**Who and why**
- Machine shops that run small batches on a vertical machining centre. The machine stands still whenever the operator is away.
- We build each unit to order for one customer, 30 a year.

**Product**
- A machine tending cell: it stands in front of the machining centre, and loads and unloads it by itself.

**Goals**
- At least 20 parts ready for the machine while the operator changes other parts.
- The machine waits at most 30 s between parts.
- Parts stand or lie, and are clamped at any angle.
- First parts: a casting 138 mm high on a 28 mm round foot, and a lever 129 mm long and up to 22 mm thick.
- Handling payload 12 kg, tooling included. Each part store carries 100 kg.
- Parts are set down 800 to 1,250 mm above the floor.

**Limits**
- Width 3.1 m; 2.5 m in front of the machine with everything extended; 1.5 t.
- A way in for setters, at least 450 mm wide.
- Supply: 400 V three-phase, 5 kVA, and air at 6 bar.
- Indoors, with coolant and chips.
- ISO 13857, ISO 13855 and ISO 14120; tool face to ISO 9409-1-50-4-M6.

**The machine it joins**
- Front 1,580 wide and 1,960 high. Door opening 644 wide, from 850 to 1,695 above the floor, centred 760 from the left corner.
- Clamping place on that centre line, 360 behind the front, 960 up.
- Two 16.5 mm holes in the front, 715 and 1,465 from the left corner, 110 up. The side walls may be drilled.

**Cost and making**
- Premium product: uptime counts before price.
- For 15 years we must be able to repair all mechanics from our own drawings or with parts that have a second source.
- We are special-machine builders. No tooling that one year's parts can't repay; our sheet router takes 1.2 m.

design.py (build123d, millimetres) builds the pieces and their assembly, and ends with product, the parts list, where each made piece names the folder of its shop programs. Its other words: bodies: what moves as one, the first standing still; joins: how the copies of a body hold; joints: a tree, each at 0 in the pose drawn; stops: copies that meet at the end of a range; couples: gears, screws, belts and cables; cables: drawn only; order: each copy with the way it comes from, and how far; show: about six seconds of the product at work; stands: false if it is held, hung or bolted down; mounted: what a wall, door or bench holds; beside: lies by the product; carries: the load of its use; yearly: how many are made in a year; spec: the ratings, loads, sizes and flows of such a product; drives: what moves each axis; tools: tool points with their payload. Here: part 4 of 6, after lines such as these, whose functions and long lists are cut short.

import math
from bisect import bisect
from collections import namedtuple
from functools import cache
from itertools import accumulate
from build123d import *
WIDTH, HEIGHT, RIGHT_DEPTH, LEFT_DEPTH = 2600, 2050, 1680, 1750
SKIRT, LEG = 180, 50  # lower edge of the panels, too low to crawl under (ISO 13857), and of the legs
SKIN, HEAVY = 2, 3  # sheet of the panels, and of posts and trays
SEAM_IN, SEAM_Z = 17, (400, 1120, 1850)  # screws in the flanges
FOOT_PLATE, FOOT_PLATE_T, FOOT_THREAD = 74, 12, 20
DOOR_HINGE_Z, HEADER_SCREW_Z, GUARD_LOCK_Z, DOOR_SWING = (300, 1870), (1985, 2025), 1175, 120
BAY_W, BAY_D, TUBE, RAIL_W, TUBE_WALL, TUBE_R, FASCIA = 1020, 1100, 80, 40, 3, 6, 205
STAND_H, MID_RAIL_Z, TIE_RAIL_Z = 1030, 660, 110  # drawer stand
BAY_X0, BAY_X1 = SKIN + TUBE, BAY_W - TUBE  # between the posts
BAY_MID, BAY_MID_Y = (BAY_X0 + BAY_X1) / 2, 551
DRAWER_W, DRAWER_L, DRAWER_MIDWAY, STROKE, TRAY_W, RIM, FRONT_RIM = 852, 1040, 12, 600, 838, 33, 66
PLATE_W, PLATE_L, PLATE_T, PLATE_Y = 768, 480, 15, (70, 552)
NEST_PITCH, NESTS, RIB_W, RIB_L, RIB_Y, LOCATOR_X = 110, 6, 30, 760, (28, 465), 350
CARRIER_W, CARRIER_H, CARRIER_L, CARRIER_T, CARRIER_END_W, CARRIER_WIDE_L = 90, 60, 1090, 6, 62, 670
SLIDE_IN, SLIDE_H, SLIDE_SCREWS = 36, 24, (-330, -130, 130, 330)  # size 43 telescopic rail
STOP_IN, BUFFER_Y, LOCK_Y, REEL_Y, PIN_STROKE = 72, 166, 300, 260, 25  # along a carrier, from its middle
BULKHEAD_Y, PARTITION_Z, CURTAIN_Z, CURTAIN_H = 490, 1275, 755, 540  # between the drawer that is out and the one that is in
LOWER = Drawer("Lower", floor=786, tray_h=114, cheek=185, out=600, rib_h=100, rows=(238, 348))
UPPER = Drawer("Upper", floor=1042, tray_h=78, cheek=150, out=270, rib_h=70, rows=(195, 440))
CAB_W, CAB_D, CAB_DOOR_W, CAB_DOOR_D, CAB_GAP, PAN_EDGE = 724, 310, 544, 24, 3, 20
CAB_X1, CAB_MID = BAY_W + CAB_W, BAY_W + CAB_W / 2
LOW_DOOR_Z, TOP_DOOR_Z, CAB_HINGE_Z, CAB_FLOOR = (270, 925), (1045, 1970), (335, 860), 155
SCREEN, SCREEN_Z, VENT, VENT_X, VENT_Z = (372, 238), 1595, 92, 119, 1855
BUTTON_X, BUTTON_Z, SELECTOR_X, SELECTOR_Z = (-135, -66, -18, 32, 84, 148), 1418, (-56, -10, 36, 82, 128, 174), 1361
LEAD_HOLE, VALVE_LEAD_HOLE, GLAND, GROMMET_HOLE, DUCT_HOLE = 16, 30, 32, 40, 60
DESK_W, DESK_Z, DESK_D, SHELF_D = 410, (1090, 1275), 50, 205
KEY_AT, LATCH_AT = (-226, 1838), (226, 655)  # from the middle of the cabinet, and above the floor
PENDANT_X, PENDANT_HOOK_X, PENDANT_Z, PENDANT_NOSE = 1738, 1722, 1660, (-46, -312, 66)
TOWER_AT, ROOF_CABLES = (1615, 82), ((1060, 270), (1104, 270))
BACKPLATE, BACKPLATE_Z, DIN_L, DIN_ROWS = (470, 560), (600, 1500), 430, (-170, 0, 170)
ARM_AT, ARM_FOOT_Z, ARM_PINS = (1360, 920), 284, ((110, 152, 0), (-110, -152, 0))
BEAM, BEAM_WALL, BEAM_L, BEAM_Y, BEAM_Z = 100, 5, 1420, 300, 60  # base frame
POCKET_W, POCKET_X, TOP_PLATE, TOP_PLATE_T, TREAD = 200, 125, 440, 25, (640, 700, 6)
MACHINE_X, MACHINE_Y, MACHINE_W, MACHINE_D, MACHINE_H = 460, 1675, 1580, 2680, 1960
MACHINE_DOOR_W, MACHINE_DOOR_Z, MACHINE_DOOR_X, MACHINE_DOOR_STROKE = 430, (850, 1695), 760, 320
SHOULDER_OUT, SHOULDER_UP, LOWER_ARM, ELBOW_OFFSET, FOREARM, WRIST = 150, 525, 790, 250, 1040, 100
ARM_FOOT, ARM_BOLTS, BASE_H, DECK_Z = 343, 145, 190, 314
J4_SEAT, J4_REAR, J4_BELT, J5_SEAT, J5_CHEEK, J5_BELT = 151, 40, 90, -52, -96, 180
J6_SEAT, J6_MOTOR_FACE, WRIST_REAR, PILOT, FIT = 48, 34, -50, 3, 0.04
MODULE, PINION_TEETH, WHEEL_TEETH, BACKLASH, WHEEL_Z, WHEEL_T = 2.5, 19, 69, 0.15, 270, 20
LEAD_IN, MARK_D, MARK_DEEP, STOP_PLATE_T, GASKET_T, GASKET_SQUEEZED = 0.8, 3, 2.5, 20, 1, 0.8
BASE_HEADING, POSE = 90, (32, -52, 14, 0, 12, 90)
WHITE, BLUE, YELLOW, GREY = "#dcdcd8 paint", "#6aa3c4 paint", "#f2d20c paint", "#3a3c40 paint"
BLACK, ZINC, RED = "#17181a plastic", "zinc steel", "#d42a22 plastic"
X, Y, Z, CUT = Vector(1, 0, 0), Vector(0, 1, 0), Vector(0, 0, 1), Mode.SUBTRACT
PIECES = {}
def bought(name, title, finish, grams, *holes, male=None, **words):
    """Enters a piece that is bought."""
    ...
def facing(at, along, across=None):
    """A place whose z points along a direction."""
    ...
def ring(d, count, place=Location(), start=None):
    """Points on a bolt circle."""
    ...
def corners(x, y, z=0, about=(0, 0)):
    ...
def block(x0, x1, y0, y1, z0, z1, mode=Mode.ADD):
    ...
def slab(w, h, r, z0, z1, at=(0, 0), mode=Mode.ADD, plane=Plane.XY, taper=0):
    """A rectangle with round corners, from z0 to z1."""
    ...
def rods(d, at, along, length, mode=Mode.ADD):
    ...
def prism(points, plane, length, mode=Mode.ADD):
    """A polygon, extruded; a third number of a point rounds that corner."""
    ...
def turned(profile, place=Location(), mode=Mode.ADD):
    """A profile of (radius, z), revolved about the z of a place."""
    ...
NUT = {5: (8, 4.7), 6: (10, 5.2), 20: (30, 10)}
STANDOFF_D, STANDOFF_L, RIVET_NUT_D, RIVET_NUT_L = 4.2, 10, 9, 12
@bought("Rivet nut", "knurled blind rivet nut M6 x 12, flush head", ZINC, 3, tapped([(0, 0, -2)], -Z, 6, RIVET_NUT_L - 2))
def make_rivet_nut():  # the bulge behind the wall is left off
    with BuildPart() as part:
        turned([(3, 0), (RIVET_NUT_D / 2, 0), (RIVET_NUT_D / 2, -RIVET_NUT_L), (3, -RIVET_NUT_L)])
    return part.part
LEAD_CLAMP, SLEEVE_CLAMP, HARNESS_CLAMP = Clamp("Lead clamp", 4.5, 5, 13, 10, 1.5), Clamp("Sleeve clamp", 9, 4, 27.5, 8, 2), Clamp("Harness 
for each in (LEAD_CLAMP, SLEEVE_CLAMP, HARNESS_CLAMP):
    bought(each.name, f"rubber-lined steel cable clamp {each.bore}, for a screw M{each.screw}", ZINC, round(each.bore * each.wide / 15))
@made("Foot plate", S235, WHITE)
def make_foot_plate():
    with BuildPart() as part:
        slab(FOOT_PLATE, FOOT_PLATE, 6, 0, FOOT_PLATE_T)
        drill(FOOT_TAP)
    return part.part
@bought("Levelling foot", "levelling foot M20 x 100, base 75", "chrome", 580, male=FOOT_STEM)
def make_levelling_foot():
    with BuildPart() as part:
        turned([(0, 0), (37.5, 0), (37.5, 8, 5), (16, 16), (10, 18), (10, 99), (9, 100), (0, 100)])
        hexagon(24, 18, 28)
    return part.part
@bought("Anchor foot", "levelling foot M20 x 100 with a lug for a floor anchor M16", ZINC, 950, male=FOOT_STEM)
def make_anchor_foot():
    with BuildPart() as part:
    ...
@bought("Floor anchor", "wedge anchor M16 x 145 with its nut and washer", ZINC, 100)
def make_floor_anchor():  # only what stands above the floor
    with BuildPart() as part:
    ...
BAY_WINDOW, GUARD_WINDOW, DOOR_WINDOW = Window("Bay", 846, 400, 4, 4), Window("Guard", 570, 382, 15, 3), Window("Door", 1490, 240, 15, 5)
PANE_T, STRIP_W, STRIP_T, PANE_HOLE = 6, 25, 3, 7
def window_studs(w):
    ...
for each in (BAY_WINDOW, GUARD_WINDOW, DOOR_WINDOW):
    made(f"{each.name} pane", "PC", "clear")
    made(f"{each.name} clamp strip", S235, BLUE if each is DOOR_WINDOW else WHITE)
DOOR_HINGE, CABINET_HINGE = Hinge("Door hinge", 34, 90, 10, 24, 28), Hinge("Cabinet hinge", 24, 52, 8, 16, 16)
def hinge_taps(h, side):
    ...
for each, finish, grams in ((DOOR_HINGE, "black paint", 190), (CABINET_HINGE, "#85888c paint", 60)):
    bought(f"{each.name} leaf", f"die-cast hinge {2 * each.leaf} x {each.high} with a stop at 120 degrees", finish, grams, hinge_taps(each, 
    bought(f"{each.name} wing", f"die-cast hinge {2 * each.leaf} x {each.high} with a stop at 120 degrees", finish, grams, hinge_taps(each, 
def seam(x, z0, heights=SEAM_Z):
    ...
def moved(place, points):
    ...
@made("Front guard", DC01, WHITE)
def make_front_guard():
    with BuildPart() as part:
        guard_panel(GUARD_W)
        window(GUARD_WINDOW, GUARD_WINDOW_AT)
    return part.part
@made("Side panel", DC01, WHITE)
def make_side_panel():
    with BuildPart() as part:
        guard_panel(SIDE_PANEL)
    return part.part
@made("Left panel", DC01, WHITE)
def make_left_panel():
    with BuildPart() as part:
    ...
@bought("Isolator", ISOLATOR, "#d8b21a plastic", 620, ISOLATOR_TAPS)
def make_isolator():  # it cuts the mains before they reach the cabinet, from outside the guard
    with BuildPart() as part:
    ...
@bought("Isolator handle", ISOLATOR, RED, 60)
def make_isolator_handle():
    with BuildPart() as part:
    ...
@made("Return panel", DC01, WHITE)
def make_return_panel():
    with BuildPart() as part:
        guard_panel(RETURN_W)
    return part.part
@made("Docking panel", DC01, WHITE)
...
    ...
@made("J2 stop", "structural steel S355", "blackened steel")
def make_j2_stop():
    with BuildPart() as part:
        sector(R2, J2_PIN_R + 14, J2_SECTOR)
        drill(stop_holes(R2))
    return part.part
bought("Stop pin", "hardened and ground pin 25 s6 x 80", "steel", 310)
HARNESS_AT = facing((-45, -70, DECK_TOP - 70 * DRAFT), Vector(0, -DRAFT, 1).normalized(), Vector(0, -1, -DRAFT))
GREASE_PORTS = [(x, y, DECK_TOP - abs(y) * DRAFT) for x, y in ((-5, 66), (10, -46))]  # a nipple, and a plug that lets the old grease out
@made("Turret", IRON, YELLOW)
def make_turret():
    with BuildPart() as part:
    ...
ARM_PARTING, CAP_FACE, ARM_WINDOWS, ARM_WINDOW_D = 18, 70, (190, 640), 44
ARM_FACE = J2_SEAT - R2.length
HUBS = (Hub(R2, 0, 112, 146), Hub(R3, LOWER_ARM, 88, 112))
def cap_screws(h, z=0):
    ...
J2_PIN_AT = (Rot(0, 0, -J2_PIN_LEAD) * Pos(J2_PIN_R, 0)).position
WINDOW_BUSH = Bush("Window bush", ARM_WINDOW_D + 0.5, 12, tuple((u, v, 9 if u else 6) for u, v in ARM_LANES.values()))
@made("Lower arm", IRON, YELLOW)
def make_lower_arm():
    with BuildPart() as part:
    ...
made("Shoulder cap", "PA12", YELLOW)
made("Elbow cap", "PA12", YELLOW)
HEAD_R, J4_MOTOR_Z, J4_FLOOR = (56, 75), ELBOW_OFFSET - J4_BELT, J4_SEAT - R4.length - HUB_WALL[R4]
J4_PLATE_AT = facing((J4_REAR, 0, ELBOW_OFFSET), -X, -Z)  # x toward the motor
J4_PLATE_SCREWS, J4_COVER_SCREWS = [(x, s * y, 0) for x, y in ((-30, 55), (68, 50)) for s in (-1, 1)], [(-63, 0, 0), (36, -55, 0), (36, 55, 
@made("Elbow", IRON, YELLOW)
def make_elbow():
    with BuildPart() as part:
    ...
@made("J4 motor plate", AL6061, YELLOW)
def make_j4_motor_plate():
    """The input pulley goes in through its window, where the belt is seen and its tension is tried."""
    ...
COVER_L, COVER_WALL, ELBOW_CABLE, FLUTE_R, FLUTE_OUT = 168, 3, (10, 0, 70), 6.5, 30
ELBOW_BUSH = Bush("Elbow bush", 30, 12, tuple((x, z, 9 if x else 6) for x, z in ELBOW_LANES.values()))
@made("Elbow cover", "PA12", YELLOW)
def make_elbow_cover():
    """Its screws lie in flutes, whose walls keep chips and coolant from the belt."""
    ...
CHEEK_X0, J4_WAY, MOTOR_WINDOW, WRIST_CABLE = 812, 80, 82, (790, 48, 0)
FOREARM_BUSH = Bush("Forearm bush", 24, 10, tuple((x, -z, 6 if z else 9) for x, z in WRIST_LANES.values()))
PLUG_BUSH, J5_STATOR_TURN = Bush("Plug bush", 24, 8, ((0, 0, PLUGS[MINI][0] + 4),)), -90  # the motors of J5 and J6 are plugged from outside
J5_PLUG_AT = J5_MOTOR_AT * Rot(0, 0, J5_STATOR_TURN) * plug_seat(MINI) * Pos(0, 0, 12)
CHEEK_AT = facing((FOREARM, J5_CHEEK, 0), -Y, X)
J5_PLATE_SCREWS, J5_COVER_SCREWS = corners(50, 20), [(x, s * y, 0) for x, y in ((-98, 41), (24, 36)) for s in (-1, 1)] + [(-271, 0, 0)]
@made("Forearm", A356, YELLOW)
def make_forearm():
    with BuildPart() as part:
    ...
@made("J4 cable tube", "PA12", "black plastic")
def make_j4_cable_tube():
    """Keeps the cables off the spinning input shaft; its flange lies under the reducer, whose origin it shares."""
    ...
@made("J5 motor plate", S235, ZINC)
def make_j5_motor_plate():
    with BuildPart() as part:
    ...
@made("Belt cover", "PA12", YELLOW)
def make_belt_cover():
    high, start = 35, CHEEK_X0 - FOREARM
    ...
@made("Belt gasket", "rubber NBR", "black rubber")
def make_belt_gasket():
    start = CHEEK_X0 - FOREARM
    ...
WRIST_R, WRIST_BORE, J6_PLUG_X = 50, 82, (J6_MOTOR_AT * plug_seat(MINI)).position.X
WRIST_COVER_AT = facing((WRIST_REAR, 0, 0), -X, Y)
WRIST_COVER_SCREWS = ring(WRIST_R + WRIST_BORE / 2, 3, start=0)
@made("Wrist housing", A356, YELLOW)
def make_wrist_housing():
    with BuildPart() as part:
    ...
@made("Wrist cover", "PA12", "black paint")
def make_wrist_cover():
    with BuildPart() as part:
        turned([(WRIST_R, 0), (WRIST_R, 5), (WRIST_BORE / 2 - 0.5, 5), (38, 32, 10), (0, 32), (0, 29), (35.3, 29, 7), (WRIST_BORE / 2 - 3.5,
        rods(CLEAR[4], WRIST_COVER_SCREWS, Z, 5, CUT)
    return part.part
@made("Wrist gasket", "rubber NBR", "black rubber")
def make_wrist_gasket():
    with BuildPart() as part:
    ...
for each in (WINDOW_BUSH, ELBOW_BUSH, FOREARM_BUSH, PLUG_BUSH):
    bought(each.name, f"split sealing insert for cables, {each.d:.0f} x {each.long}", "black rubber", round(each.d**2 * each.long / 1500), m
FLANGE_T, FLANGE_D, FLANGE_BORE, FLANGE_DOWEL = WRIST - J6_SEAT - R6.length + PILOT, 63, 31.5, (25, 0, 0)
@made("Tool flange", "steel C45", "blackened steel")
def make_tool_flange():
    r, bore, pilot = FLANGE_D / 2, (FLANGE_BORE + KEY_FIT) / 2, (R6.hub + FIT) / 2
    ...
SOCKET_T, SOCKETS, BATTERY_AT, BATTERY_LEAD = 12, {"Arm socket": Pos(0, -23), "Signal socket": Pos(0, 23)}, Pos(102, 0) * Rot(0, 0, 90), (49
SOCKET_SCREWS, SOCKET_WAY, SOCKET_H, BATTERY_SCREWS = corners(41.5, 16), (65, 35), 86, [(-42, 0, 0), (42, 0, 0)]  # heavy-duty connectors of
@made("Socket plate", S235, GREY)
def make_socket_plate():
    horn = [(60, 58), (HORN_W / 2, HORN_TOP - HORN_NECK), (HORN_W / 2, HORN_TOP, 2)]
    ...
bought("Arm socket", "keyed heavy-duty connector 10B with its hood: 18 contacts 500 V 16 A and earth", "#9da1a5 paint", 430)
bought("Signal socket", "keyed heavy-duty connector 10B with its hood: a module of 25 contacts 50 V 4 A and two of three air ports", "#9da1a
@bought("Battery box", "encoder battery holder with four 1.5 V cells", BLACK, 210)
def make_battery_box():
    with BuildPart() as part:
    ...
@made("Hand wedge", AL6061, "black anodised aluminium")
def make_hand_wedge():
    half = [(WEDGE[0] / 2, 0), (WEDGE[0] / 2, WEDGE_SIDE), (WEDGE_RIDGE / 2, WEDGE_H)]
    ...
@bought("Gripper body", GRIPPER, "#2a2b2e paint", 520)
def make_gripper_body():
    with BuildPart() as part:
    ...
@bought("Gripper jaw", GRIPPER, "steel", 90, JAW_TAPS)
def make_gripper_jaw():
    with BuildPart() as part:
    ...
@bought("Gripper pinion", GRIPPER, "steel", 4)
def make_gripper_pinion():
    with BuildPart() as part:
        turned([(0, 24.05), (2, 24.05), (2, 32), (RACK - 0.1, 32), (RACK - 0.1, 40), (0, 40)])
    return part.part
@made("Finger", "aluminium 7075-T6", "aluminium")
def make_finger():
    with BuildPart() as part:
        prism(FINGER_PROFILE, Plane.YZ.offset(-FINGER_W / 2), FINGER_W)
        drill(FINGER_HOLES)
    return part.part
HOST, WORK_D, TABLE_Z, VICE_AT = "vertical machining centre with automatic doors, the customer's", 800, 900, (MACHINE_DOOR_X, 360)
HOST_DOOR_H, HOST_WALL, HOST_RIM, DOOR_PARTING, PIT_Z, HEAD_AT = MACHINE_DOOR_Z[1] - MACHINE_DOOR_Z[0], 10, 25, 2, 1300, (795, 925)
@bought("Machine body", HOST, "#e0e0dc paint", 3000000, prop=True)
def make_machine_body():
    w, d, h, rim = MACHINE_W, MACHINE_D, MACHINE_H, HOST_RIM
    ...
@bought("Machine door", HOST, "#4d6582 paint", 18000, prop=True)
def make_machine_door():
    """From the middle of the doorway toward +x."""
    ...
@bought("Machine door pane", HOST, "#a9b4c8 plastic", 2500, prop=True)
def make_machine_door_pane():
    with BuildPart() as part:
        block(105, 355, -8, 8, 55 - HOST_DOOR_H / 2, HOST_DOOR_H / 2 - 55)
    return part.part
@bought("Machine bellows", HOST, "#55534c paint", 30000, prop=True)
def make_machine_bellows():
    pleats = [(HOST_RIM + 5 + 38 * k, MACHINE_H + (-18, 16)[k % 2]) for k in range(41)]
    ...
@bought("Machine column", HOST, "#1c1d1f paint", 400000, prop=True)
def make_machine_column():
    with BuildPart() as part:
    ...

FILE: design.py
@bought("Machine spindle motor", HOST, "#c4262c paint", 20000, prop=True)
def make_machine_spindle_motor():
    with BuildPart() as part:
        slab(210, 170, 30, 2040, 2140, HEAD_AT)
    return part.part


@bought("Machine table", HOST, "steel", 200000, prop=True)
def make_machine_table():
    with BuildPart() as part:
        slab(1000, 480, 20, MACHINE_DOOR_Z[0] - 40, TABLE_Z, (VICE_AT[0], 420))
        slab(160, 220, 8, TABLE_Z, TABLE_Z + 90, VICE_AT)
        rods(44, [(*VICE_AT, TABLE_Z + 60)], Z, 30, CUT)
    return part.part


@bought("Machine spindle", HOST, "steel", 50000, prop=True)
def make_machine_spindle():
    with BuildPart() as part:
        turned([(0, 1480), (8, 1480), (8, 1540), (32, 1570), (32, 1610), (85, 1620), (95, MACHINE_H - 60), (0, MACHINE_H - 60)], Pos(MACHINE_DOOR_X, 660))
    return part.part


@bought("Machine tower", HOST, "#c9f0dc plastic", 600, prop=True)
def make_machine_tower():
    with BuildPart() as part:
        turned([(0, 0), (12, 0), (12, 30), (36, 40), (36, 130), (34, 134), (36, 138), (36, 280, 8), (0, 280)], Pos(MACHINE_W - 13, 13, MACHINE_H))
    return part.part


@bought("Machine handles", HOST, "#1c1d1f paint", 2000, prop=True)
def make_machine_handles():
    with BuildPart() as part:
        block(MACHINE_W, MACHINE_W + 6, 1480, 1680, 930, 1320)
        block(MACHINE_W, MACHINE_W + 20, 1490, 1570, 930, 1320)
        block(MACHINE_W, MACHINE_W + 50, 1630, 1660, 960, 1290)
    return part.part


@bought("Machine stop", HOST, RED, 60, prop=True)
def make_machine_stop():
    with BuildPart() as part:
        turned([(0, 0), (12, 0), (12, 18), (20, 20), (20, 32, 6), (0, 32)], facing((MACHINE_W + 20, 1540, 1145), X))
    return part.part


@bought("Machine switch", HOST, "#5a2420 plastic", 400, prop=True)
def make_machine_switch():
    with BuildPart() as part:
        slab(50, 190, 8, MACHINE_W, MACHINE_W + 40, (1570, 1700), plane=Plane.YZ)
    return part.part


@bought("Machine brace", HOST, "#55534c paint", 9000, prop=True)
def make_machine_brace():
    w = MACHINE_W
    with BuildPart() as part:
        prism([(w, 0), (w + 290, 0), (w + 290, 25), (w + 130, 150), (w + 130, 480), (w + 70, 480), (w + 70, 110), (w, 110)], Plane.XZ.offset(-1790), 70)
        rods(30, [(w + 250, 1755, 0)], Z, 80)
    return part.part


@bought("Machine sign", HOST, YELLOW, 200, prop=True)
def make_machine_sign():
    with BuildPart() as part:
        block(MACHINE_W, MACHINE_W + 3, 2100, 2390, 0, 160)
    return part.part


# ---------------------------------------------------------------- where each copy lies, on which body, and in which order it goes in
PLACES, BODIES, JOINS, JOINTS, STOPS, COUPLES, DRIVES = {}, {"frame": []}, [], [], [], [], []
HERE, EARTHS = Location(), {}


class Bench:
    """A sub-assembly. Places and moves are given in its frame; a move leads from the piece's place outward."""

    def __init__(self, name, frame=HERE, body="frame", steps=None):
        self.name, self.frame, self.body, self.steps = name, frame, body, [] if steps is None else steps

    def on(self, place=HERE, body=None):
        return Bench(self.name, self.frame * place, body or self.body, self.steps)

    def at(self, point=(0, 0, 0)):
        return (self.frame * Pos(point)).position

    def via(self, *points):
        return [(self.body, self.at(p)) for p in points]

    def way(self, vector):
        return self.at(vector) - self.at()

    def place(self, name, *places):
        known = PLACES.setdefault(name, [])
        names = [f"{name}-{len(known) + k + 1}" for k in range(len(places or [HERE]))]
        known.extend(self.frame * p for p in places or [HERE])
        BODIES.setdefault(self.body, []).extend(names)
        return names

    def fit(self, names, *moves):
        ways = [self.way(m) for m in moves]
        self.steps.append({"put": names, **({"path": ways} if len(ways) > 1 else {"from": ways[0].normalized(), "travel": round(ways[0].length)} if ways else {})})
        return names

    def put(self, name, place=HERE, *moves):
        return self.fit(self.place(name, place), *moves)[0]

    def row(self, name, points, along, *moves):
        return self.fit(self.place(name, *[facing(p, along) for p in points]), *moves)

    def take(self, group, *moves):
        self.steps.append({"group": group.name, "steps": group.steps})
        self.fit([f"@{group.name}"], *moves)

    def standard(self, name, size, points, along, *moves):
        PIECES[name] = {"bought": size}
        return self.row(name, points, along, *moves)

    def cap_screws(self, d, length, points, along, *then):
        return self.standard(f"Cap screw M{d}x{length}", f"ISO4762 M{d}x{length}", points, -along, -along * (length + 3), *then)

    def button_screws(self, d, length, points, along, *then):
        return self.standard(f"Button screw M{d}x{length}", f"ISO7380 M{d}x{length}", points, -along, -along * (length + 3), *then)

    def nuts(self, d, points, along, *then):
        return self.standard(f"Nut M{d}", f"ISO4032 M{d}", points, along, along * 15, *then)

    def studs(self, d, length, points, along, sheet):
        join("press", sheet, *self.standard(f"Stud M{d}x{length}", f"STUD M{d}x{length}", points, along, -along * (length + 3)))

    def rivet_nuts(self, wall, *rows):
        for h in rows:
            join("crimp", wall, *self.row("Rivet nut", h.at, -h.along, -h.along * 15))

    def clinch_nuts(self, d, points, along, sheet, *then):
        join("press", sheet, *self.standard(f"Clinch nut M{d}", f"CLINCH M{d}", points, along, along * 8, *then))


def join(how, piece, *others):
    JOINS.extend([other, piece, how] for other in others)


def joint(name, kind, bench, on, moves, axis, at=(0, 0, 0), **words):
    JOINTS.append({"name": name, "type": kind, "on": on, "moves": moves, "at": bench.at(at), "axis": bench.way(axis), **words})


def stop(name, at, *between):
    STOPS.append({"joint": name, "at": at, "between": between})


def upright(x, y, z, turn=0):
    """A wall's frame: x to the right and y up as seen from outside."""
    return Pos(x, y, z) * Rot(0, 0, turn) * Rot(90, 0, 0)


def under(points, t):
    return moved(Pos(0, 0, -t), points)


def foot_plates(bench, points, *moves):
    return bench.row("Foot plate", points, Z, *(moves or [-Z * 40]))


def feet(bench, points, *turns):
    """With turns, each foot has a lug that way for a floor anchor."""
    bench.standard("Lock nut M20", "ISO4035 M20", under(points, NUT[20][1]), Z, -Z * 30)
    bench.fit(bench.place("Anchor foot" if turns else "Levelling foot", *[Pos(x, y) * Rot(0, 0, turn) for (x, y, _), turn in zip(points, turns or [0] * len(points))]), -Z * 120)


def cable_clamp(bench, c, length):
    """On a tapped hole at the bench's origin."""
    bench.put(c.name, HERE, Z * 30)
    bench.cap_screws(c.screw, length, [(0, 0, c.t)], -Z)


def glaze(bench, w, sheet, *way):
    """A window from inside: studs, pane, strips and nuts."""
    bench.studs(5, 18, window_studs(w), -Z, sheet)
    bench.put(f"{w.name} pane", Pos(0, 0, -SKIN), -Z * 120, *way)
    bench.row(f"{w.name} clamp strip", [(0, side * (w.short + STRIP_W) / 2, -SKIN - PANE_T) for side in (-1, 1)], Z, -Z * 120, *way)
    bench.nuts(5, under(window_studs(w), SKIN + PANE_T + STRIP_T), -Z, -Z * 105, *way)


def grommets(bench, hole, points, along, sheet, t=SKIN):
    bought(f"Grommet {hole}x{t}", f"cable grommet {hole} for {t} mm sheet", "black rubber", max(round(hole**2 / 130), 0.5), material="rubber")
    join("snap", sheet, *bench.row(f"Grommet {hole}x{t}", points, along, along * 20))


def earth_stud(bench, sheet, t=SKIN):
    """Origin on the sheet's inner face; keeps the start of its wire in EARTHS."""
    bench.studs(6, 12, [(0, 0, -t)], Z, sheet)
    bench.put("Lock washer", HERE, Z * 20)
    bench.put("Earth lug", Pos(0, 0, 1), Z * 20)
    bench.nuts(6, [(0, 0, 2)], Z)
    EARTHS[sheet] = bench.via((14, 0, 13), (14, 0, 60))


def latch_cam(spindle):
    spindle.put("Latch cam", HERE, -Z * 20)
    spindle.button_screws(5, 10, [(0, 0, CAM_Z - 3)], Z)


def panel_buttons(bench, name, points, sheet_t, nut, *then):
    bench.row(name, points, Z, Z * 60)
    bench.row(nut, under(points, sheet_t + 5), Z, -Z * (45 if nut == "Button nut" else 35), *then)


cell = Bench("cell")

# Base frame: MIG-welded; the fork pockets are the pedestal.
base = Bench("base frame")
beam_ys, beam_top = (ARM_AT[1] - BEAM_Y, ARM_AT[1] + BEAM_Y), BEAM_Z + BEAM
beams = base.fit(base.place("Base beam", *[facing((BEAM_X0, y, BEAM_Z + BEAM / 2), X) for y in beam_ys]))
ties = base.fit(base.place("Base tie", *[facing((BEAM_X0 + x, beam_ys[0] + BEAM / 2, beam_top - TUBE / 2 - 10), Y, -X) for x in (170, 740, BEAM_L - 80)]), Z * 150)
ARM_BASE = Pos(*ARM_AT, ARM_FOOT_Z) * Rot(0, 0, BASE_HEADING)
pedestal = Bench("pedestal")
pockets = pedestal.fit(pedestal.place("Fork pocket", *[facing((ARM_AT[0] + x, beam_ys[0] - BEAM / 2, beam_top + BEAM / 2), Y, -X) for x in (-POCKET_X, POCKET_X)]))
pedestal_top = pedestal.put("Pedestal top", ARM_BASE, Z * 50)
join("weld", pedestal_top, *pockets)
base.take(pedestal, Z * 50)
tread = base.put("Tread plate", Pos(BEAM_X0 + BEAM_L - TREAD[0] / 2 - 40, ARM_AT[1], beam_top + TREAD[2]), Z * 50)
for beam in beams:
    join("weld", beam, *ties, *pockets, tread)
join("weld", beams[0], base.put("End plate", facing((BEAM_X0, beam_ys[0], TIE_RAIL_Z), X), -X * 50))
base_feet = [[(BEAM_X0 + x, y, BEAM_Z - FOOT_PLATE_T) for x in BEAM_FEET] for y in beam_ys]
for beam, points in zip(beams, base_feet):
    join("weld", beam, *foot_plates(base, points))
dock_z = BEAM_Z + BEAM / 2
brackets = [base.put("Docking bracket", facing((x, beam_ys[1] + BEAM / 2, dock_z), -X, Y), Y * 50) for x in DOCK_X]
join("weld", beams[1], *brackets)
for bracket, x in zip(brackets, DOCK_X):
    join("weld", bracket, *base.standard("Dowel 16x40", "ISO2338 16x40", [(x + DOCK_PIN_X, MACHINE_Y - DOCK_T, dock_z)], Y, Y * 20))
for points, turn in zip(base_feet, (-90, 90)):
    feet(base, points, *[turn] * len(points))
join("press", pedestal_top, *base.on(ARM_BASE).standard("Dowel 12x35", "ISO2338 12x35", under(ARM_PINS, ARM_PIN_HOLES.depth - 1), Z, Z * 30))
cell.take(base)

TURRET = ARM_BASE * Rot(0, 0, POSE[0])
SHOULDER = TURRET * Pos(SHOULDER_OUT, 0, SHOULDER_UP) * Rot(0, POSE[1] - 90, 0)
ARM = SHOULDER * facing((0, ARM_FACE, 0), -Y, X)
ELBOW = SHOULDER * Pos(LOWER_ARM, 0, 0) * Rot(0, 90 - POSE[1] + POSE[2], 0)
FORE = ELBOW * Pos(0, 0, ELBOW_OFFSET) * Rot(POSE[3], 0, 0)
WRIST_AT = FORE * Pos(FOREARM, 0, 0) * Rot(0, POSE[4], 0)
FLANGE = WRIST_AT * facing((WRIST, 0, 0), X, -Z) * Rot(0, 0, POSE[5])
J5_INPUT_AT = J5_ON_FOREARM * Rot(0, 0, 90)


def reducer(case, r, output, driven, *moves):
    """Puts a reducer as one unit; gives the copies of its case, its input and its output."""
    names = case.place(f"{r.name} case") + driven.place(f"{r.name} input") + output.place(f"{r.name} output") + case.place(f"{r.name} seal")
    case.fit(names + case.place(f"{r.name} bearing", *[Pos(0, 0, z) for z in main_bearing(r)[3]]), *moves)
    return names[:3]


def bolt_case(case, r, first=0, last=None):
    case.cap_screws(r.screw, CASE_SCREW[r], case_screws(r, Pos(0, 0, r.flange))[first:last], -Z)

def hard_stop(case, r):
    """A stop under the two screws beside the case's x, and then the other screws."""
    copy = case.put(f"{r.name} stop", Pos(0, 0, r.flange), Z * 60)
    case.cap_screws(r.screw, CASE_SCREW[r] + STOP_PLATE_T, moved(Pos(0, 0, r.flange), stop_holes(r).at), -Z)
    bolt_case(case, r, 1, -1)
    return copy


def bolt_output(output, r, link=None):
    output.cap_screws(r.out_screw, OUTPUT_SCREW[r], output_screws(r, Pos(0, 0, HUB_WALL[r])), -Z)
    if link:
        join("press", link, *output.row(f"Dowel {r.out_screw}x{DOWELS[r]}", output_dowels(r, Pos(0, 0, 1 - DOWEL_DEEP)), Z, Z * 45))


MOTORS = {}


def motor(bench, m, axis, *moves, turn=0):
    """Puts a servo motor as one unit, its rotor on a hinge of its own; gives stator and rotor."""
    wide, case = motor_bearing(m)[2], bench.on(Rot(0, 0, turn))
    names = case.place(f"{m.name} stator") + bench.on(body=f"{axis} rotor").place(f"{m.name} rotor") + case.place(f"{m.name} brake") + case.place(f"{m.name} encoder")
    bench.fit(names + bench.place(f"{m.name} motor bearing", Pos(0, 0, -2 - wide), Pos(0, 0, 2 - m.stack)), *moves)
    joint(f"{axis} rotor", "hinge", bench, bench.body, f"{axis} rotor", Z)
    MOTORS[axis] = case, m
    return names[:2]


def plug_in(bench, axis):
    case, m = MOTORS[axis]
    Bench(bench.name, case.frame * plug_seat(m), case.body, bench.steps).put(f"{m.name} plug", HERE, Z * 30)


def bush(bench, b, place, wall, way=1):
    join("press", wall, bench.on(place).put(b.name, HERE, Z * way * 40))


def bolt_motor(bench, m, length=None):
    bench.cap_screws(m.screw, length or MOTOR_SCREW[m], motor_screws(m, Pos(0, 0, -m.plate)), Z)


def pulley(shaft, name, m):
    """A keyed pulley, drawn against the shaft's shoulder by a screw."""
    copy = shaft.put(name, Pos(0, 0, m.neck), Z * 30)
    shaft.cap_screws(m.end_screw, 12, [(0, 0, m.reach + 3)], -Z)
    return copy


def belt(bench, name, place):  # it is slipped over the pulleys before the motor plate is drawn tight
    bench.steps.append({"put": bench.place(name, place), "in_place": "wound"})
    return f"{name}-1"


def geared(follows, axis, ratio, *between):
    COUPLES.append({"follows": follows, "drive": axis, "ratio": ratio, "between": between, "unit": True})


def drive(axis, by, rated, peak, speed):
    DRIVES.append({"joint": axis, "by": by, "rated": rated, "peak": peak, "speed": speed, "brake": True})


arm = Bench("arm", TURRET, "turret")
arm_base, lower = Bench("arm", ARM_BASE, steps=arm.steps), Bench("arm", ARM, "lower arm", arm.steps)
elbow, forearm, wrist = Bench("elbow", ELBOW, "elbow"), Bench("forearm", FORE, "forearm"), Bench("wrist", WRIST_AT, "wrist")
flange_side = Bench("wrist", FLANGE, "hand", wrist.steps)
bend = POSE[2] - POSE[1]
# The arm's screws are of class 12.9 and go in with thread locker, which is not listed as a join
# The ranges are the bare arm's; in the cell the controller's two-channel monitor keeps it clear of guards, machine and its own hand, and limits J3
# The controller takes 0.6 s to full speed: that tilts the bearing of J1 with 2190 of its 2450 N m, and that of J4 with 540 of its 580
J1_RANGE, J2_RANGE = [round(side * J1_LIMIT - POSE[0], 1) for side in (-1, 1)], [round(limit - POSE[1], 1) for limit in J2_LIMITS]
joint("J1", "hinge", arm, "frame", "turret", Z, (0, 0, BASE_H), range=J1_RANGE)
joint("J2", "hinge", arm, "turret", "lower arm", Y, (SHOULDER_OUT, 0, SHOULDER_UP), range=J2_RANGE)
joint("J3", "hinge", elbow, "lower arm", "elbow", Y, range=[-275 - bend, 185 - bend])
joint("J4", "hinge", forearm, "elbow", "forearm", X, (J4_SEAT, 0, 0), range=[-200 - POSE[3], 200 - POSE[3]])
joint("J5", "hinge", wrist, "forearm", "wrist", Y, range=[-180 - POSE[4], 180 - POSE[4]])
joint("J6", "hinge", flange_side, "wrist", "hand", Z, range=[-450 - POSE[5], 450 - POSE[5]])

# Wrist.
housing = wrist.put("Wrist housing")
j6_out, j5_out = flange_side.on(Pos(0, 0, J6_SEAT - WRIST)), forearm.on(J5_ON_FOREARM)
j6 = reducer(wrist.on(J6_AT), R6, j6_out, wrist.on(J6_AT * Rot(0, 0, -90), "J6 rotor"), Z * 40)
bolt_case(wrist.on(J6_AT), R6, 1)
wrist_clamp = wrist.on(J6_AT * Rot(0, 0, 180 / R6.count) * Pos(R6.circle / 2, 0, R6.flange))
cable_clamp(wrist_clamp, SLEEVE_CLAMP, CASE_SCREW[R6] + SLEEVE_CLAMP.t)
drive("J6", motor(wrist.on(J6_MOTOR_AT), MINI, "J6", -Z * 130), 21, 44, 630)
bolt_motor(wrist.on(J6_MOTOR_AT), MINI)
plug_in(wrist, "J6")
bush(wrist, PLUG_BUSH, facing((J6_PLUG_X, WRIST_R, 0), Y), housing)
geared("J6 rotor", "J6", -R6.ratio, j6[1], j6[2])
j5 = reducer(wrist.on(J5_AT), R5, j5_out, forearm.on(J5_INPUT_AT, "J5 input"), Z * 40)
bolt_case(wrist.on(J5_AT), R5)
wrist.on(WRIST_COVER_AT).put("Wrist gasket", HERE, Z * 50)
wrist.on(WRIST_COVER_AT).put("Wrist cover", Pos(0, 0, GASKET_SQUEEZED), Z * 50)
wrist.on(WRIST_COVER_AT).cap_screws(4, 12, moved(Pos(0, 0, GASKET_SQUEEZED + 5), WRIST_COVER_SCREWS), -Z)
tool_flange = flange_side.put("Tool flange", HERE, Z * 30)
bolt_output(j6_out, R6)
join("press", tool_flange, *flange_side.standard("Dowel 6x14", "ISO2338 6x14", under([FLANGE_DOWEL], 7), Z, Z * 20))

# Forearm.
housing = forearm.put("Forearm")
forearm.on(J4_AT).put("J4 cable tube", HERE, Z * 30)
j4_out = elbow.on(J4_ON_ELBOW)
j4 = reducer(forearm.on(J4_AT), R4, j4_out, j4_out.on(body="J4 input"), Z * 140)
bolt_case(forearm.on(J4_AT), R4)
forearm.take(wrist, Y * 170)
bolt_output(j5_out, R5)
j5_drive = Bench("J5 drive", FORE * J5_MOTOR_AT, "forearm")
drive("J5", motor(j5_drive, MINI, "J5", turn=J5_STATOR_TURN), 30, 73, 430)
j5_drive.put("J5 motor plate", Rot(0, 0, -90), Z * 40)
bolt_motor(j5_drive, MINI)
j5_pulley = pulley(j5_drive.on(body="J5 rotor"), "J5 motor pulley", MINI)
forearm.take(j5_drive, -Y * 130)
cheek = forearm.on(CHEEK_AT)
cheek.cap_screws(4, 12, moved(Pos(-J5_BELT, 0, J5_PLATE_T), J5_PLATE_SCREWS), -Z)
j5_shaft = forearm.on(J5_INPUT_AT * Pos(0, 0, R5.front - MINI.reach), "J5 input")
joint("J5 input", "hinge", j5_shaft, "forearm", "J5 input", Z)
geared("J5 input", "J5", R5.ratio + 1, j5[1], j5[0])
COUPLES.append({"follows": "J5 rotor", "drive": "J5 input", "between": [j5_pulley, pulley(j5_shaft, "J5 input pulley", MINI)], "belt": belt(cheek, "J5 belt", Pos(-J5_BELT, 0, MINI.neck + 9))})
plug_in(forearm, "J5")
bush(forearm, PLUG_BUSH, J5_PLUG_AT, housing)
bush(forearm, FOREARM_BUSH, facing(WRIST_CABLE, Y), housing)
cheek.put("Belt gasket", HERE, Z * 50)
cheek.put("Belt cover", Pos(0, 0, GASKET_SQUEEZED), Z * 50)
cheek.cap_screws(4, 12, moved(Pos(0, 0, GASKET_SQUEEZED + 5), J5_COVER_SCREWS), -Z)

# Elbow. The motor of J4 goes in with its plate, and with the belt between the flanges of its pulley.
elbow.put("Elbow")
j3_out = lower.on(Pos(LOWER_ARM, 0, -R3.length))
j3 = reducer(elbow.on(J3_AT), R3, j3_out, elbow.on(J3_AT, "J3 rotor"), Z * 120)
bolt_case(elbow.on(J3_AT), R3)
drive("J3", motor(elbow.on(J3_MOTOR_AT), MEDIUM, "J3", -Z * 60), 600, 1500, 190)
bolt_motor(elbow.on(J3_MOTOR_AT), MEDIUM)
plug_in(elbow, "J3")
geared("J3 rotor", "J3", R3.ratio, j3[1], j3[0])
elbow.take(forearm, X * 140)
bolt_output(j4_out, R4)
j4_drive = Bench("J4 drive", ELBOW, "elbow")
drive("J4", motor(j4_drive.on(J4_MOTOR_AT), SMALL, "J4"), 53, 150, 430)
j4_drive.put("J4 motor plate", J4_PLATE_AT, X * 40)
bolt_motor(j4_drive.on(J4_MOTOR_AT), SMALL)
j4_pulley = pulley(j4_drive.on(J4_MOTOR_AT, "J4 rotor"), "J4 motor pulley", SMALL)
j4_belt = belt(j4_drive, "J4 belt", facing((J4_REAR + 12.5, 0, J4_MOTOR_Z), X, Z))
elbow.take(j4_drive, -X * 60)
j4_shaft = j4_out.on(Pos(0, 0, R4.front - PILOT), "J4 input")
COUPLES.append({"follows": "J4 rotor", "drive": "J4 input", "between": [j4_pulley, j4_shaft.put("J4 input pulley", HERE, Z * 50)], "belt": j4_belt})
j4_shaft.cap_screws(4, 25, ring(38, 3, Pos(0, 0, SMALL.reach - SMALL.neck + 3)), -Z)
joint("J4 input", "hinge", j4_shaft, "elbow", "J4 input", Z)
geared("J4 input", "J4", R4.ratio + 1, j4[1], j4[0])
j4_plate = elbow.on(J4_PLATE_AT * Pos(0, 0, J4_PLATE_T))
j4_plate.cap_screws(5, 16, J4_PLATE_SCREWS, -Z)
plug_in(elbow, "J4")
housing = j4_plate.put("Elbow cover", HERE, Z * 180)
j4_plate.cap_screws(5, 12, moved(Pos(0, 0, 5), J4_COVER_SCREWS), -Z)
ELBOW_WAY = facing(Vector(ELBOW_CABLE) + Y * (HEAD_R[1] + 2), Y, -Z)
bush(j4_plate, ELBOW_BUSH, ELBOW_WAY, housing)

# Turret, base and lower arm. The gears of J1 run in a room that is filled with grease.
housing = arm.put("Turret")
join("press", housing, arm.put("Tube seal", Pos(0, 0, DECK_Z - 2 - TUBE_SEAL_T), Z * 30))
arm.put("Grease nipple", Pos(GREASE_PORTS[0]), Z * 20)
arm.standard("Set screw M8x10", "ISO4026 M8x10", GREASE_PORTS[1:], Z, Z * 20)
cable_clamp(arm.on(HARNESS_AT), HARNESS_CLAMP, 12)
j1_gearing = Bench("J1 gearing", TURRET * J1_AT, "turret")
j1 = reducer(j1_gearing, R1, arm_base.on(J1_AT), j1_gearing.on(body="J1 sun"))
wheel = Bench(j1_gearing.name, TURRET * Pos(0, 0, WHEEL_Z), "J1 sun", j1_gearing.steps)
join("press", wheel.put("J1 wheel", HERE, Z * 30), wheel.put("Tube seal", Pos(0, 0, WHEEL_T - TUBE_SEAL_T), Z * 20))
wheel.cap_screws(5, 25, WHEEL_HOLES.at, -Z)
joint("J1 sun", "hinge", wheel, "turret", "J1 sun", Z)
geared("J1 sun", "J1", R1.ratio, j1[1], j1[0])
arm.take(j1_gearing, -Z * 80)
j1_stop = hard_stop(arm.on(J1_AT), R1)
j1_drive = Bench("J1 drive", TURRET * J1_MOTOR_AT, "turret")
drive("J1", motor(j1_drive, LARGE, "J1", turn=180), 980, 2450, 200)
j1_shaft = j1_drive.on(Pos(0, 0, LARGE.neck), "J1 rotor")
j1_shaft.put("J1 pinion", HERE, Z * 40)
j1_shaft.put("End washer", Pos(0, 0, PINION_T), Z * 20)
j1_shaft.cap_screws(6, 16, [(0, 0, PINION_T + 2.5)], -Z)
COUPLES.append({"follows": "J1 rotor", "drive": "J1 sun", "ratio": WHEEL_TEETH / PINION_TEETH, "between": ["J1 pinion-1", "J1 wheel-1"]})
arm.take(j1_drive, Z * 400)
bolt_motor(arm.on(J1_MOTOR_AT), LARGE)
plug_in(arm, "J1")
j2_out = lower.on(Pos(0, 0, -R2.length))
j2 = reducer(arm.on(J2_AT), R2, j2_out, arm.on(J2_AT, "J2 rotor"), Z * 160)
j2_stop = hard_stop(arm.on(J2_AT * Rot(0, 0, 270 - J2_SECTOR_AT)), R2)
drive("J2", motor(arm.on(J2_MOTOR_AT), LARGE, "J2", -Z * 160), 1500, 3900, 175)
bolt_motor(arm.on(J2_MOTOR_AT), LARGE)
plug_in(arm, "J2")
geared("J2 rotor", "J2", R2.ratio, j2[1], j2[2])
bolt_output(arm_base.on(J1_AT), R1, arm_base.put("Arm base", HERE, -Z * 60))
tube = Bench("J1 tube", ARM_BASE * J1_TUBE_AT)
join("glue", tube.put("J1 cable tube"), tube.put("Seal sleeve", Pos(0, 0, J1_TUBE_L - SEAL_SLEEVE_L), Z * 60))
arm.take(tube, -Z * 330)
arm_base.on(J1_TUBE_AT).cap_screws(5, 14, under(J1_TUBE_SCREWS, J1_TUBE_FLANGE), Z)
link = Bench("lower arm", ARM, lower.body)
housing, j2_pin = link.put("Lower arm"), link.put("Stop pin", Pos(J2_PIN_AT - Z * J2_PIN_OUT), -Z * 60)
join("press", housing, j2_pin)
for x, turn in zip(ARM_WINDOWS, (0, 180)):
    bush(link, WINDOW_BUSH, Pos(x, 8, WINDOW_BUSH.long - 2) * Rot(0, 0, turn), housing, -1)
lower.take(link, Z * 100)
bolt_output(j2_out, R2, housing)
arm.take(elbow, Y * 500)
bolt_output(j3_out, R3, housing)
for hub, cap in zip(HUBS, ("Shoulder cap", "Elbow cap")):
    lower.put(cap, Pos(hub.x, 0, CAP_FACE), Z * 30)
    lower.on(Pos(hub.x, 0, CAP_FACE)).cap_screws(5, 12, cap_screws(hub, 4), -Z)
socket = arm_base.on(SOCKET_PLATE_AT * Pos(0, 0, SOCKET_T))
horn = socket.put("Socket plate", Pos(0, 0, -SOCKET_T), Z * 30)
socket.cap_screws(10, 30, SOCKET_PLATE_SCREWS, -Z)
for name, place, screws in (*[(name, place, SOCKET_SCREWS) for name, place in SOCKETS.items()], ("Battery box", BATTERY_AT, BATTERY_SCREWS)):
    socket.put(name, place, Z * 100)
    socket.cap_screws(4, 14, moved(place * Pos(0, 0, 5), screws), -Z)
for j1_end, j2_end in zip(J1_RANGE, J2_RANGE):
    stop("J1", j1_end, j1_stop, horn)
    stop("J2", j2_end, j2_pin, j2_stop)

# Drawer bay: MIG-welded frame, skins stitch-welded from inside.
bay = Bench("bay")
left, right, front, rear = BAY_X0 - TUBE / 2, BAY_X1 + TUBE / 2, SKIN + TUBE / 2, BAY_D - TUBE / 2
post_places = [Pos(x, y, LEG) * Rot(0, 0, turn) for x, y, turn in ((left, front, 90), (right, front, -90), (left, rear, 0))]
posts = bay.fit(bay.place("Bay post", *post_places) + bay.place("Stand post", Pos(right, rear, LEG)))
low, high = SKIRT + TUBE / 2, HEIGHT - SKIN - TUBE / 2
for y, heights, ends, way in ((SKIN + RAIL_W / 2, (low, MID_RAIL_Z, high), posts[:2], -Y), (BAY_D - RAIL_W / 2, (low, MID_RAIL_Z), posts[2:], Y)):
    for rail in bay.row("Cross rail", [(BAY_X0, y, z) for z in heights], X, way * 60):
        join("weld", rail, *ends)
join("weld", bay.put("Side rail", facing((BAY_W - RAIL_W / 2, BAY_X0, MID_RAIL_Z), Y, -X), X * 60), *posts[1::2])
tie_place = facing((BAY_W - RAIL_W / 2, BAY_X0, TIE_RAIL_Z), Y, X)
tie_rail = bay.put("Tie rail", tie_place, X * 60)
join("weld", tie_rail, *posts[1::2])
partition = bay.on(upright(SCREEN_X, BULKHEAD_Y, 0, 180))
studded = Bench("bulkhead", partition.frame)
bulkhead = studded.put("Bulkhead")
studded.studs(5, 18, under(PARTITION_STUDS, SKIN), Z, bulkhead)
partition.take(studded, X * 1050)
join("weld", bulkhead, posts[1], "Side rail-1")
for rail in bay.fit(bay.place("Side rail", *[facing((SKIN + RAIL_W / 2, BAY_X0, z), Y, -X) for z in (low, MID_RAIL_Z, high)]), -X * 60):
    join("weld", rail, *posts[::2], bulkhead)
CARRIERS = {d: [Pos(x, BAY_MID_Y, d.floor - SLIDE_H) * Rot(0, 0, turn) for x, turn in ((BAY_X0, 0), (BAY_X1, 180))] for d in (UPPER, LOWER)}
for d, places in CARRIERS.items():
    carriers = bay.fit(bay.place("Rail carrier", *places), Y * 1150)
    for carrier, ends in zip(carriers, (posts[::2], posts[1::2])):
        join("weld", carrier, *ends)
    sill_in, block_in = [CARRIER_W + 1 - w / 2 for w in (WAY_SILL_W, WAY_BLOCK_W)]
    for carrier, x in zip(carriers, (BAY_X0 + sill_in, BAY_X1 - sill_in)):
        join("weld", carrier, bay.put("Way sill", Pos(x, WAY_BAR_Y, d.floor - SLIDE_H), Z * 40))
    join("weld", carriers[1], bay.put("Way block", Pos(BAY_X1 - block_in, WAY_BAR_Y, d.floor - SLIDE_H - CARRIER_T), -Z * 40))
bay_feet = [(x, y, LEG) for y in (front, rear) for x in (left, right)]
for post, plate in zip(posts, foot_plates(bay, bay_feet)):
    join("weld", post, plate)
bay_front, bay_side = bay.on(upright(0, 0, LEG)), bay.on(upright(0, BAY_D, LEG, 270))
skins = [bay_front.put("Bay front", HERE, Z * 50), bay_side.put("Bay side", HERE, Z * 50)]
join("weld", skins[0], *posts[:2])
join("weld", skins[1], *posts[::2])
join("weld", bay.put("Bay roof", Pos(0, 0, HEIGHT), Z * 220), *posts[:3])
feet(bay, bay_feet[:1])
feet(bay, bay_feet[1:], 135, -45, -135)
bay.on(tie_place).rivet_nuts(tie_rail, TIE_NUTS)
for post, place in zip(posts[1:], post_places[1:]):
    bay.on(place).rivet_nuts(post, BAY_POST_NUTS)
glaze(bay_front.on(BAY_FRONT_WINDOW), BAY_WINDOW, skins[0], -Z * 580, -Y * 60, X * 1100)
glaze(bay_side.on(BAY_SIDE_WINDOW), BAY_WINDOW, skins[1], -Y * 60, -X * 1200)
grommets(bay, GROMMET_HOLE, [(SCREEN_X - SKIN, *BAY_DUCT)], -X, bulkhead)
past_fascia = (Z * 60, -Y * 210, -X * 70, Z * 700)
partition.put("Partition pane", Pos(0, 0, PANE_T), *past_fascia)
partition.row("Pane washer", under(PARTITION_STUDS, -PANE_T), Z, *past_fascia)
partition.nuts(5, under(PARTITION_STUDS, -PANE_T - 1), Z, *past_fascia)
for name, place in zip(("Curtain sender", "Curtain receiver"), CURTAINS):
    partition.on(place).put(name, HERE, Z * 40)
    partition.on(place).button_screws(5, 8, under(CURTAIN_TAPS.at, SKIN), Z)
for name, at, taps in (("Bay lamp", LAMP_AT, LAMP_TAPS), ("Camera", CAMERA_AT, CAMERA_TAPS)):
    bay.put(name, Pos(*at, HEIGHT - SKIN), -Z * 300)
    bay.button_screws(5, 8, moved(Pos(*at, HEIGHT), taps.at), -Z)

DRAWERS, from_below = {}, (-Z * 80, X * 140, -Z * 950)
for d, places in CARRIERS.items():
    name, pin = f"{d.name.lower()} drawer", f"{d.name.lower()} lock"
    sides = [bay.on(place) for place in places]
    reel = sides[0].on(Pos(STOP_IN, -REEL_Y, -CARRIER_T))
    reel.put("Cable reel", HERE, -Z * 50)
    reel.button_screws(5, 12, under(REEL_TAPS.at, -CARRIER_T), -Z)
    lock = sides[0].on(Pos(STOP_IN, LOCK_Y, -CARRIER_T))
    cylinder = lock.fit(lock.place("Lock cylinder") + lock.on(body=pin).place("Lock pin"), -Z * 50)
    lock.cap_screws(6, 14, under(CYLINDER_TAPS.at, -CARRIER_T), -Z)
    travel = [d.out - STROKE, d.out + STROKE]
    joint(pin, "slide", lock, "frame", pin, Z, range=[0, PIN_STROKE], after={name: travel[1]})
    DRIVES.append({"joint": pin, "by": cylinder, "rated": 180, "peak": 180, "speed": 100})
    for at in (0, PIN_STROKE):
        stop(pin, at, *cylinder)

    drawer = Bench(name, Pos(BAY_MID, DRAWER_MIDWAY - d.out, d.floor), name)
    tray = drawer.put(f"{d.name} tray", TRAY_TO_DRAWER)
    lugs = drawer.row("Stop lug", LUGS, Z, -Z * 20)
    rib_top = HEAVY + d.rib_h
    rib_places = [Pos(0, y0 + y, HEAVY + d.rib_h / 2) * Rot(0, 0, turn) * facing((-RIB_L / 2, 0, 0), X) for y0 in PLATE_Y for y, turn in zip(RIB_Y, (0, 180))]
    ribs = drawer.fit(drawer.place(f"{d.name} rib", *rib_places), Z * 130)
    driver = drawer.on(upright(0, DRIVER_Y - DRIVER_T, 0))
    join("weld", tray, *lugs, *ribs, driver.put("Drawer driver", HERE, -Y * 30))
    lead_clamp = drawer.on(LEAD_CLAMP_AT)
    lead_clamp.studs(5, 10, [(0, 0, -HEAVY)], Z, tray)
    lead_clamp.put(LEAD_CLAMP.name, HERE, Z * 20)
    lead_clamp.nuts(5, [(0, 0, LEAD_CLAMP.t)], Z)
    for points, along in (([(TRAY_W / 2, y) for y in LEAD_CLIP_Y], X), ([(x, DRAWER_L) for x in LEAD_CLIP_X], Y)):
        join("glue", tray, *drawer.row("Lead clip", moved(Pos(0, 0, d.tray_h - LEAD_BELOW), points), along, along * 20))
    drawer.on(TRAY_TO_DRAWER).rivet_nuts(tray, front_nuts(d))
    for rib, place in zip(ribs, rib_places):
        drawer.on(place).rivet_nuts(rib, locator_nut(d))
    grommets(drawer, TRAY_LEAD_HOLE, [(TRAY_W / 2, d.cheek + TRAY_LEAD_Y, TRAY_LEAD_Z)], X, tray, HEAVY)
    drawer.put(f"{d.name} drawer front", Pos(0, 0, d.tray_h + SKIN), -Y * 200)
    drawer.button_screws(6, 12, [(x, 0, d.tray_h / 2) for x in (-FRONT_SCREW_X, FRONT_SCREW_X)], Y)
    for button, at in zip(("Drawer button", "Red drawer lamp" if d is UPPER else "Dark drawer lamp"), DRAWER_BUTTONS):
        panel_buttons(drawer.on(Pos(0, 0, d.tray_h + SKIN)), button, [(*at, 0)], SKIN + HEAVY, "Small button nut", Y * (140 - at[1]), -X * 80, Z * 120)
    for side, x in zip(sides, (-SLIDE_X, SLIDE_X)):
        outward = X * x / SLIDE_X
        drawer.fit(side.place("Slide rail", Pos(SLIDE_IN, 0)) + drawer.place("Slide runner", Pos(x, DRAWER_L / 2, -SLIDE_H)), outward * 80)
        drawer.cap_screws(6, 12, [(x, DRAWER_L / 2 + y, HEAVY) for y in SLIDE_SCREWS], -Z, -outward * 40, Z * 130)
    join("rests", tray, *drawer.fit(drawer.place("Drip tray", *[Pos(0, y + sum(RIB_Y) / 2, HEAVY) for y in PLATE_Y]), Z * 130))
    locators = [p for y in PLATE_Y for p in moved(Pos(0, y, rib_top), LOCATORS)]
    drawer.row("Locator", locators, Z, Z * 30)
    drawer.button_screws(6, 20, moved(Pos(0, 0, LOCATOR_H), locators), -Z)
    plates = drawer.fit(drawer.place(f"{d.name} fixture plate", *[Pos(0, y, rib_top + PLATE_T) for y in PLATE_Y]), Z * 40)
    for plate, pair in zip(plates, (ribs[:2], ribs[2:])):
        JOINS.extend([plate, rib, "rests"] for rib in pair)
    loading = drawer.on(Pos(0, 0, rib_top + PLATE_T))
    if d is UPPER:
        for plate, y0, columns in zip(plates, PLATE_Y, ((NEST_X, NEST_X), (NEST_X[:4], ()))):
            join("rests", plate, *loading.row("Standing workpiece", [(x, y0 + y, -NEST_DEEP) for y, row in zip(d.rows, columns) for x in row], Z, Z * 30))
    else:
        lying = loading.place("Lying workpiece", *[Pos(x, PLATE_Y[0] + y, -SLOT_DEEP) * Rot(0, 0, SLOT_ANGLE) for y in d.rows for x in NEST_X])
        join("rests", plates[0], *loading.fit(lying, Z * 30))
    bay.take(drawer, Y * 1750)
    DRAWERS[d] = drawer
    buffers = [side.put("Buffer", Pos(STOP_IN, -BUFFER_Y), -Y * 10, X * 30, -Z * 60) for side in sides]
    for side in sides:
        side.cap_screws(6, 12, moved(Pos(SLIDE_IN, 0, -CARRIER_T), RAIL_TAPS.at), Z, *from_below)
        side.cap_screws(6, 14, moved(Pos(STOP_IN, -BUFFER_Y, -CARRIER_T), BUFFER_TAPS.at), Z, *from_below)
    rodless = sides[1].on(RODLESS_AT)
    cylinder = rodless.place("Drawer cylinder") + rodless.on(body=name).place("Drawer carriage", Pos(0, d.out))
    rodless.fit(cylinder + rodless.place("Drawer sensor", Pos(0, STROKE), Pos(0, -STROKE)), -Y * 1150)
    rodless.button_screws(5, 12, moved(Pos(-CARRIER_T, 0), RODLESS_TAPS.at), X)
    Bench(bay.name, driver.frame, name, bay.steps).cap_screws(6, 20, DRIVER_HOLE.at, -Z, -X * 150, -Z * 60, -Y * 1000)
    joint(name, "slide", drawer, "frame", name, Y, (SLIDE_X, DRAWER_L / 2, -12), range=travel)
    DRIVES.append({"joint": name, "by": cylinder, "rated": 75, "peak": 75, "speed": 200})
    for at, lug, buffer in zip(travel, lugs, buffers):
        stop(name, at, lug, buffer)
cell.take(bay, -X * 600)
cell.cap_screws(6, 18, [(BEAM_X0, beam_ys[0] + y, TIE_RAIL_Z) for y in TIE_SCREW_Y], -X)

# Control cabinet: laser-welded, then wired.
CABINET = upright(CAB_MID, 0, 0)
cabinet = Bench("cabinet")
face = cabinet.on(CABINET)
shell = face.put("Cabinet shell")
face.clinch_nuts(6, moved(Pos(-SKIN, 0), seam(CAB_W / 2, 0) + [(CAB_W / 2, z, -y) for y, z in HOUSE_SCREWS]), -X, shell)
face.clinch_nuts(6, moved(Pos(0, 0, 2 * SKIN - CAB_D), BACK_SCREWS), Z, shell)
face.clinch_nuts(5, moved(Pos(PENDANT_HOOK_X - CAB_MID, PENDANT_Z, -SKIN), HOOK_SCREWS), -Z, shell)
stop_x, stop_y = CAB_DOOR_W / 2 + CAB_GAP + STOP_T, CAB_DOOR_D + STOP_T
stops = cabinet.place("Door stop", *[facing((CAB_MID + side * stop_x, stop_y, z), Z * side, -X * side) for side, z in ((1, sum(LOW_DOOR_Z) / 2), (-1, TOP_STOP_Z))])
join("weld", shell, *cabinet.fit(stops + face.place("Pivot tab", *PIVOTS), Y * 320))
pans = [cabinet.put(name, Pos(CAB_MID, INNER_MID, z), way) for name, z, way in (("Cabinet floor", CAB_FLOOR, -Z * 120), ("Cabinet roof", HEIGHT, Z * 30))]
inset = SKIN + FOOT_PLATE / 2
cabinet_feet = corners(CAB_W / 2 - inset, INNER_MID - inset, LEG, (CAB_MID, INNER_MID))
join("weld", shell, *pans, *foot_plates(cabinet, cabinet_feet))
feet(cabinet, cabinet_feet)
grommets(cabinet, GROMMET_HOLE, moved(Pos(CAB_MID, INNER_MID, CAB_FLOOR), FLOOR_HOLES), Z, pans[0])
grommets(cabinet, GROMMET_HOLE, [(BAY_W, *BAY_DUCT)], -X, shell)
earth_stud(cabinet.on(Pos(CAB_MID, INNER_MID, CAB_FLOOR) * FLOOR_EARTH), pans[0])
panel_buttons(cabinet, "Cable gland", [(*at, HEIGHT) for at in ROOF_CABLES], SKIN, "Gland nut", X * 250 - Z * 150, Y * 200)

grommets(cabinet, LEAD_HOLE, [(*TOWER_AT, HEIGHT)], Z, pans[1])
tower = cabinet.on(Pos(*TOWER_AT, HEIGHT))
tower.fit([tower.place(name)[0] for name in ("Tower foot", "Tower pole", "Green lens", "Clear lens", "Tower buzzer")], Z * 30)
tower.button_screws(4, 8, under(TOWER_TAPS.at, SKIN), Z)
cell.take(cabinet, -Y * 400)
face = cell.on(CABINET)
face.cap_screws(6, 12, [(SKIN - CAB_W / 2, z, -BAY_SCREW_Y) for z in SEAM_Z], -X, X * 200, Z * 200)

operator = Bench("operator door", CABINET, "operator door")
leaf = operator.put("Operator door")
earth_stud(operator.on(TOP_EARTH), leaf)
desk = operator.on(Pos(0, DESK_Z[0]))
desk.clinch_nuts(5, under(DESK_SCREWS, SKIN), -Z, leaf)
grommets(desk, LEAD_HOLE, [(0, 30, 0)], Z, leaf)
screen = operator.on(Pos(0, SCREEN_Z))
join("glue", *screen.fit(screen.place("Touchscreen") + screen.place("Screen glass"), Z * 60))
screen.button_screws(4, 8, under(SCREEN_TAPS.at, SKIN), Z)
for x in (-VENT_X, VENT_X):
    operator.put("Vent", Pos(x, VENT_Z), Z * 20)
    operator.button_screws(4, 6, moved(Pos(x, VENT_Z, -SKIN), VENT_TAPS.at), Z)
join("glue", leaf, operator.put("Stop collar", Pos(BUTTON_X[0], BUTTON_Z), Z * 20))
for name, x in zip(("Stop button", *PANEL_BUTTONS), BUTTON_X):
    panel_buttons(operator, name, [(x, BUTTON_Z, 0)], SKIN, "Button nut")
panel_buttons(operator, "Selector", [(x, SELECTOR_Z, 0) for x in SELECTOR_X], SKIN, "Button nut")
key_lock = operator.on(Pos(KEY_AT) * Rot(0, 0, 180))
pair = key_lock.fit(key_lock.place("Key lock") + key_lock.on(body="operator lock").place("Lock plug"), Z * 50)
key_lock.put("Button nut", Pos(0, 0, -SKIN - 5), -Z * 45)
shelf = Bench("shelf", desk.frame, operator.body)
join("weld", shelf.put("Desk frame", Rot(0, 180, 0)), shelf.put("Keyboard shelf", Pos(0, -SKIN) * Rot(-90, 0, 0) * Rot(0, 180, 0), -Y * 40))
operator.take(shelf, Z * 60)
desk.button_screws(5, 8, moved(Pos(0, 0, SKIN), DESK_SCREWS), -Z)
for place in PIVOTS:
    operator.on(place, "frame").put("Pivot sleeve", HERE, -Z * 10)
face.take(operator, Z * 80)
for place in PIVOTS:
    face.on(place).cap_screws(6, 12, [(0, 0, SLEEVE_L)], -Z)
latch_cam(face.on(Pos(KEY_AT) * Rot(0, 0, 180), "operator lock"))
joint("operator door", "hinge", face.on(PIVOTS[0]), "frame", "operator door", Z, range=[0, TOP_SWING], after={"operator lock": 90}, holds_by="hand")
joint("operator lock", "hinge", key_lock, "operator door", "operator lock", -Z, holds_by=pair)
stop("operator door", 0, leaf, stops[1])
stop("operator door", TOP_SWING, leaf, shell)
for name, x, y in (("Keyboard", -35, -128), ("Mouse", 158, -138)):
    join("rests", "Keyboard shelf-1", cell.on(body=operator.body).put(name, Pos(CAB_MID + x, y, DESK_Z[0]), Z * 40))
hook = cell.put("Pendant hook", facing((PENDANT_HOOK_X, 0, PENDANT_Z), -Z, -Y), -Y * 30)
pendant = face.on(Pos(PENDANT_X - CAB_MID, PENDANT_Z + HEAVY))
pendant.button_screws(5, 8, moved(Pos(PENDANT_HOOK_X - PENDANT_X, -HEAVY, HEAVY), HOOK_SCREWS), -Z)
join("rests", hook, pendant.fit([pendant.place(name)[0] for name in ("Pendant", "Pendant display", "Pendant keys", "Pendant stop")], Y * 34, Z * 120)[0])


def hang(leaf_side, post_side, hinge, places, name, sheet_t, opened):
    """Hinges on a door that lies on the bench, then the door on its post."""
    for place in places:
        pair = leaf_side.fit(leaf_side.on(body="frame").place(f"{hinge.name} leaf", place) + leaf_side.place(f"{hinge.name} wing", place), Z * 30)
        leaf_side.button_screws(5, 8, moved(place * Pos(0, 0, -SKIN), hinge_taps(hinge, 1).at), Z)
    post_side.take(leaf_side, Z * 120)
    for place in places:
        post_side.button_screws(5, 8, moved(place * Pos(0, 0, -sheet_t), hinge_taps(hinge, -1).at), Z)
    joint(name, "hinge", leaf_side.on(places[0]), "frame", name, -Y, (0, 0, hinge.t), range=[0, DOOR_SWING], after=opened, holds_by="hand")
    stop(name, DOOR_SWING, *pair)


low_door = Bench("cabinet door", CABINET, "cabinet door")
earth_stud(low_door.on(LOW_EARTH), low_door.put("Cabinet door"))
latch = low_door.on(Pos(LATCH_AT))
pair = latch.fit(latch.place("Latch housing") + latch.on(body="cabinet latch").place("Latch handle"), Z * 50)
latch.button_screws(4, 6, under(LATCH_TAPS.at, SKIN), Z)
hang(low_door, face, CABINET_HINGE, CAB_HINGES, "cabinet door", SKIN, {"cabinet latch": 90})
joint("cabinet latch", "hinge", latch, "cabinet door", "cabinet latch", -Z, holds_by=pair)
stop("cabinet door", 0, "Cabinet door-1", stops[0])
latch_cam(face.on(Pos(LATCH_AT), "cabinet latch"))

# The cabinet's back carries the wired backplates inside and the air equipment outside.
back = Bench("cabinet back", upright(CAB_MID, CAB_D, 0, 180))
cabinet_back = back.put("Cabinet back")
grommets(back, VALVE_LEAD_HOLE, [(0, AIR_AT[0][1], 0)], Z, cabinet_back)
for z in BACKPLATE_Z:
    back.studs(6, 12, moved(Pos(0, z), BACKPLATE_STUDS), -Z, cabinet_back)
for name, at in zip(("Air unit", "Valve block"), AIR_AT):
    back.put(name, Pos(at), Z * 30)
    back.button_screws(5, 8, moved(Pos(*at, -SKIN), AIR_TAPS.at), Z)
WIRED = [upright(CAB_MID, CAB_D - SKIN - HEAVY, z) for z in BACKPLATE_Z]
for k, place in enumerate(WIRED):
    wired = Bench(f"backplate {k + 1}", place)
    plate = wired.put("Backplate")
    wired.studs(5, 10, under(DIN_STUDS, HEAVY), Z, plate)
    earth_stud(wired.on(Pos(EARTH_AT)), plate, HEAVY)
    if k:
        join("press", plate, *wired.standard("Standoff M3x10", "STANDOFF M3x10", moved(Pos(*BOARD_AT, -HEAVY), BOARD_HOLES), Z, -Z * 15))
        wired.put("Relay board", Pos(*BOARD_AT, STANDOFF_L - HEAVY), Z * 20)
        wired.cap_screws(3, 6, moved(Pos(*BOARD_AT, STANDOFF_L - HEAVY + BOARD_T), BOARD_HOLES), -Z)
    rails = wired.row("Hat rail", [(0, y, 0) for y in DIN_ROWS], Z, Z * 20)
    wired.nuts(5, moved(Pos(0, 0, 1), DIN_STUDS), Z)
    for name, device in DEVICES.items():
        for _, rail, x in (at for at in device.at if at[0] == k):
            join("snap", rails[rail], wired.put(name, Pos(x, DIN_ROWS[rail]), Z * 130))
    back.take(wired, -Z * 40)
    Bench(back.name, place, steps=back.steps).nuts(6, BACKPLATE_STUDS, Z)
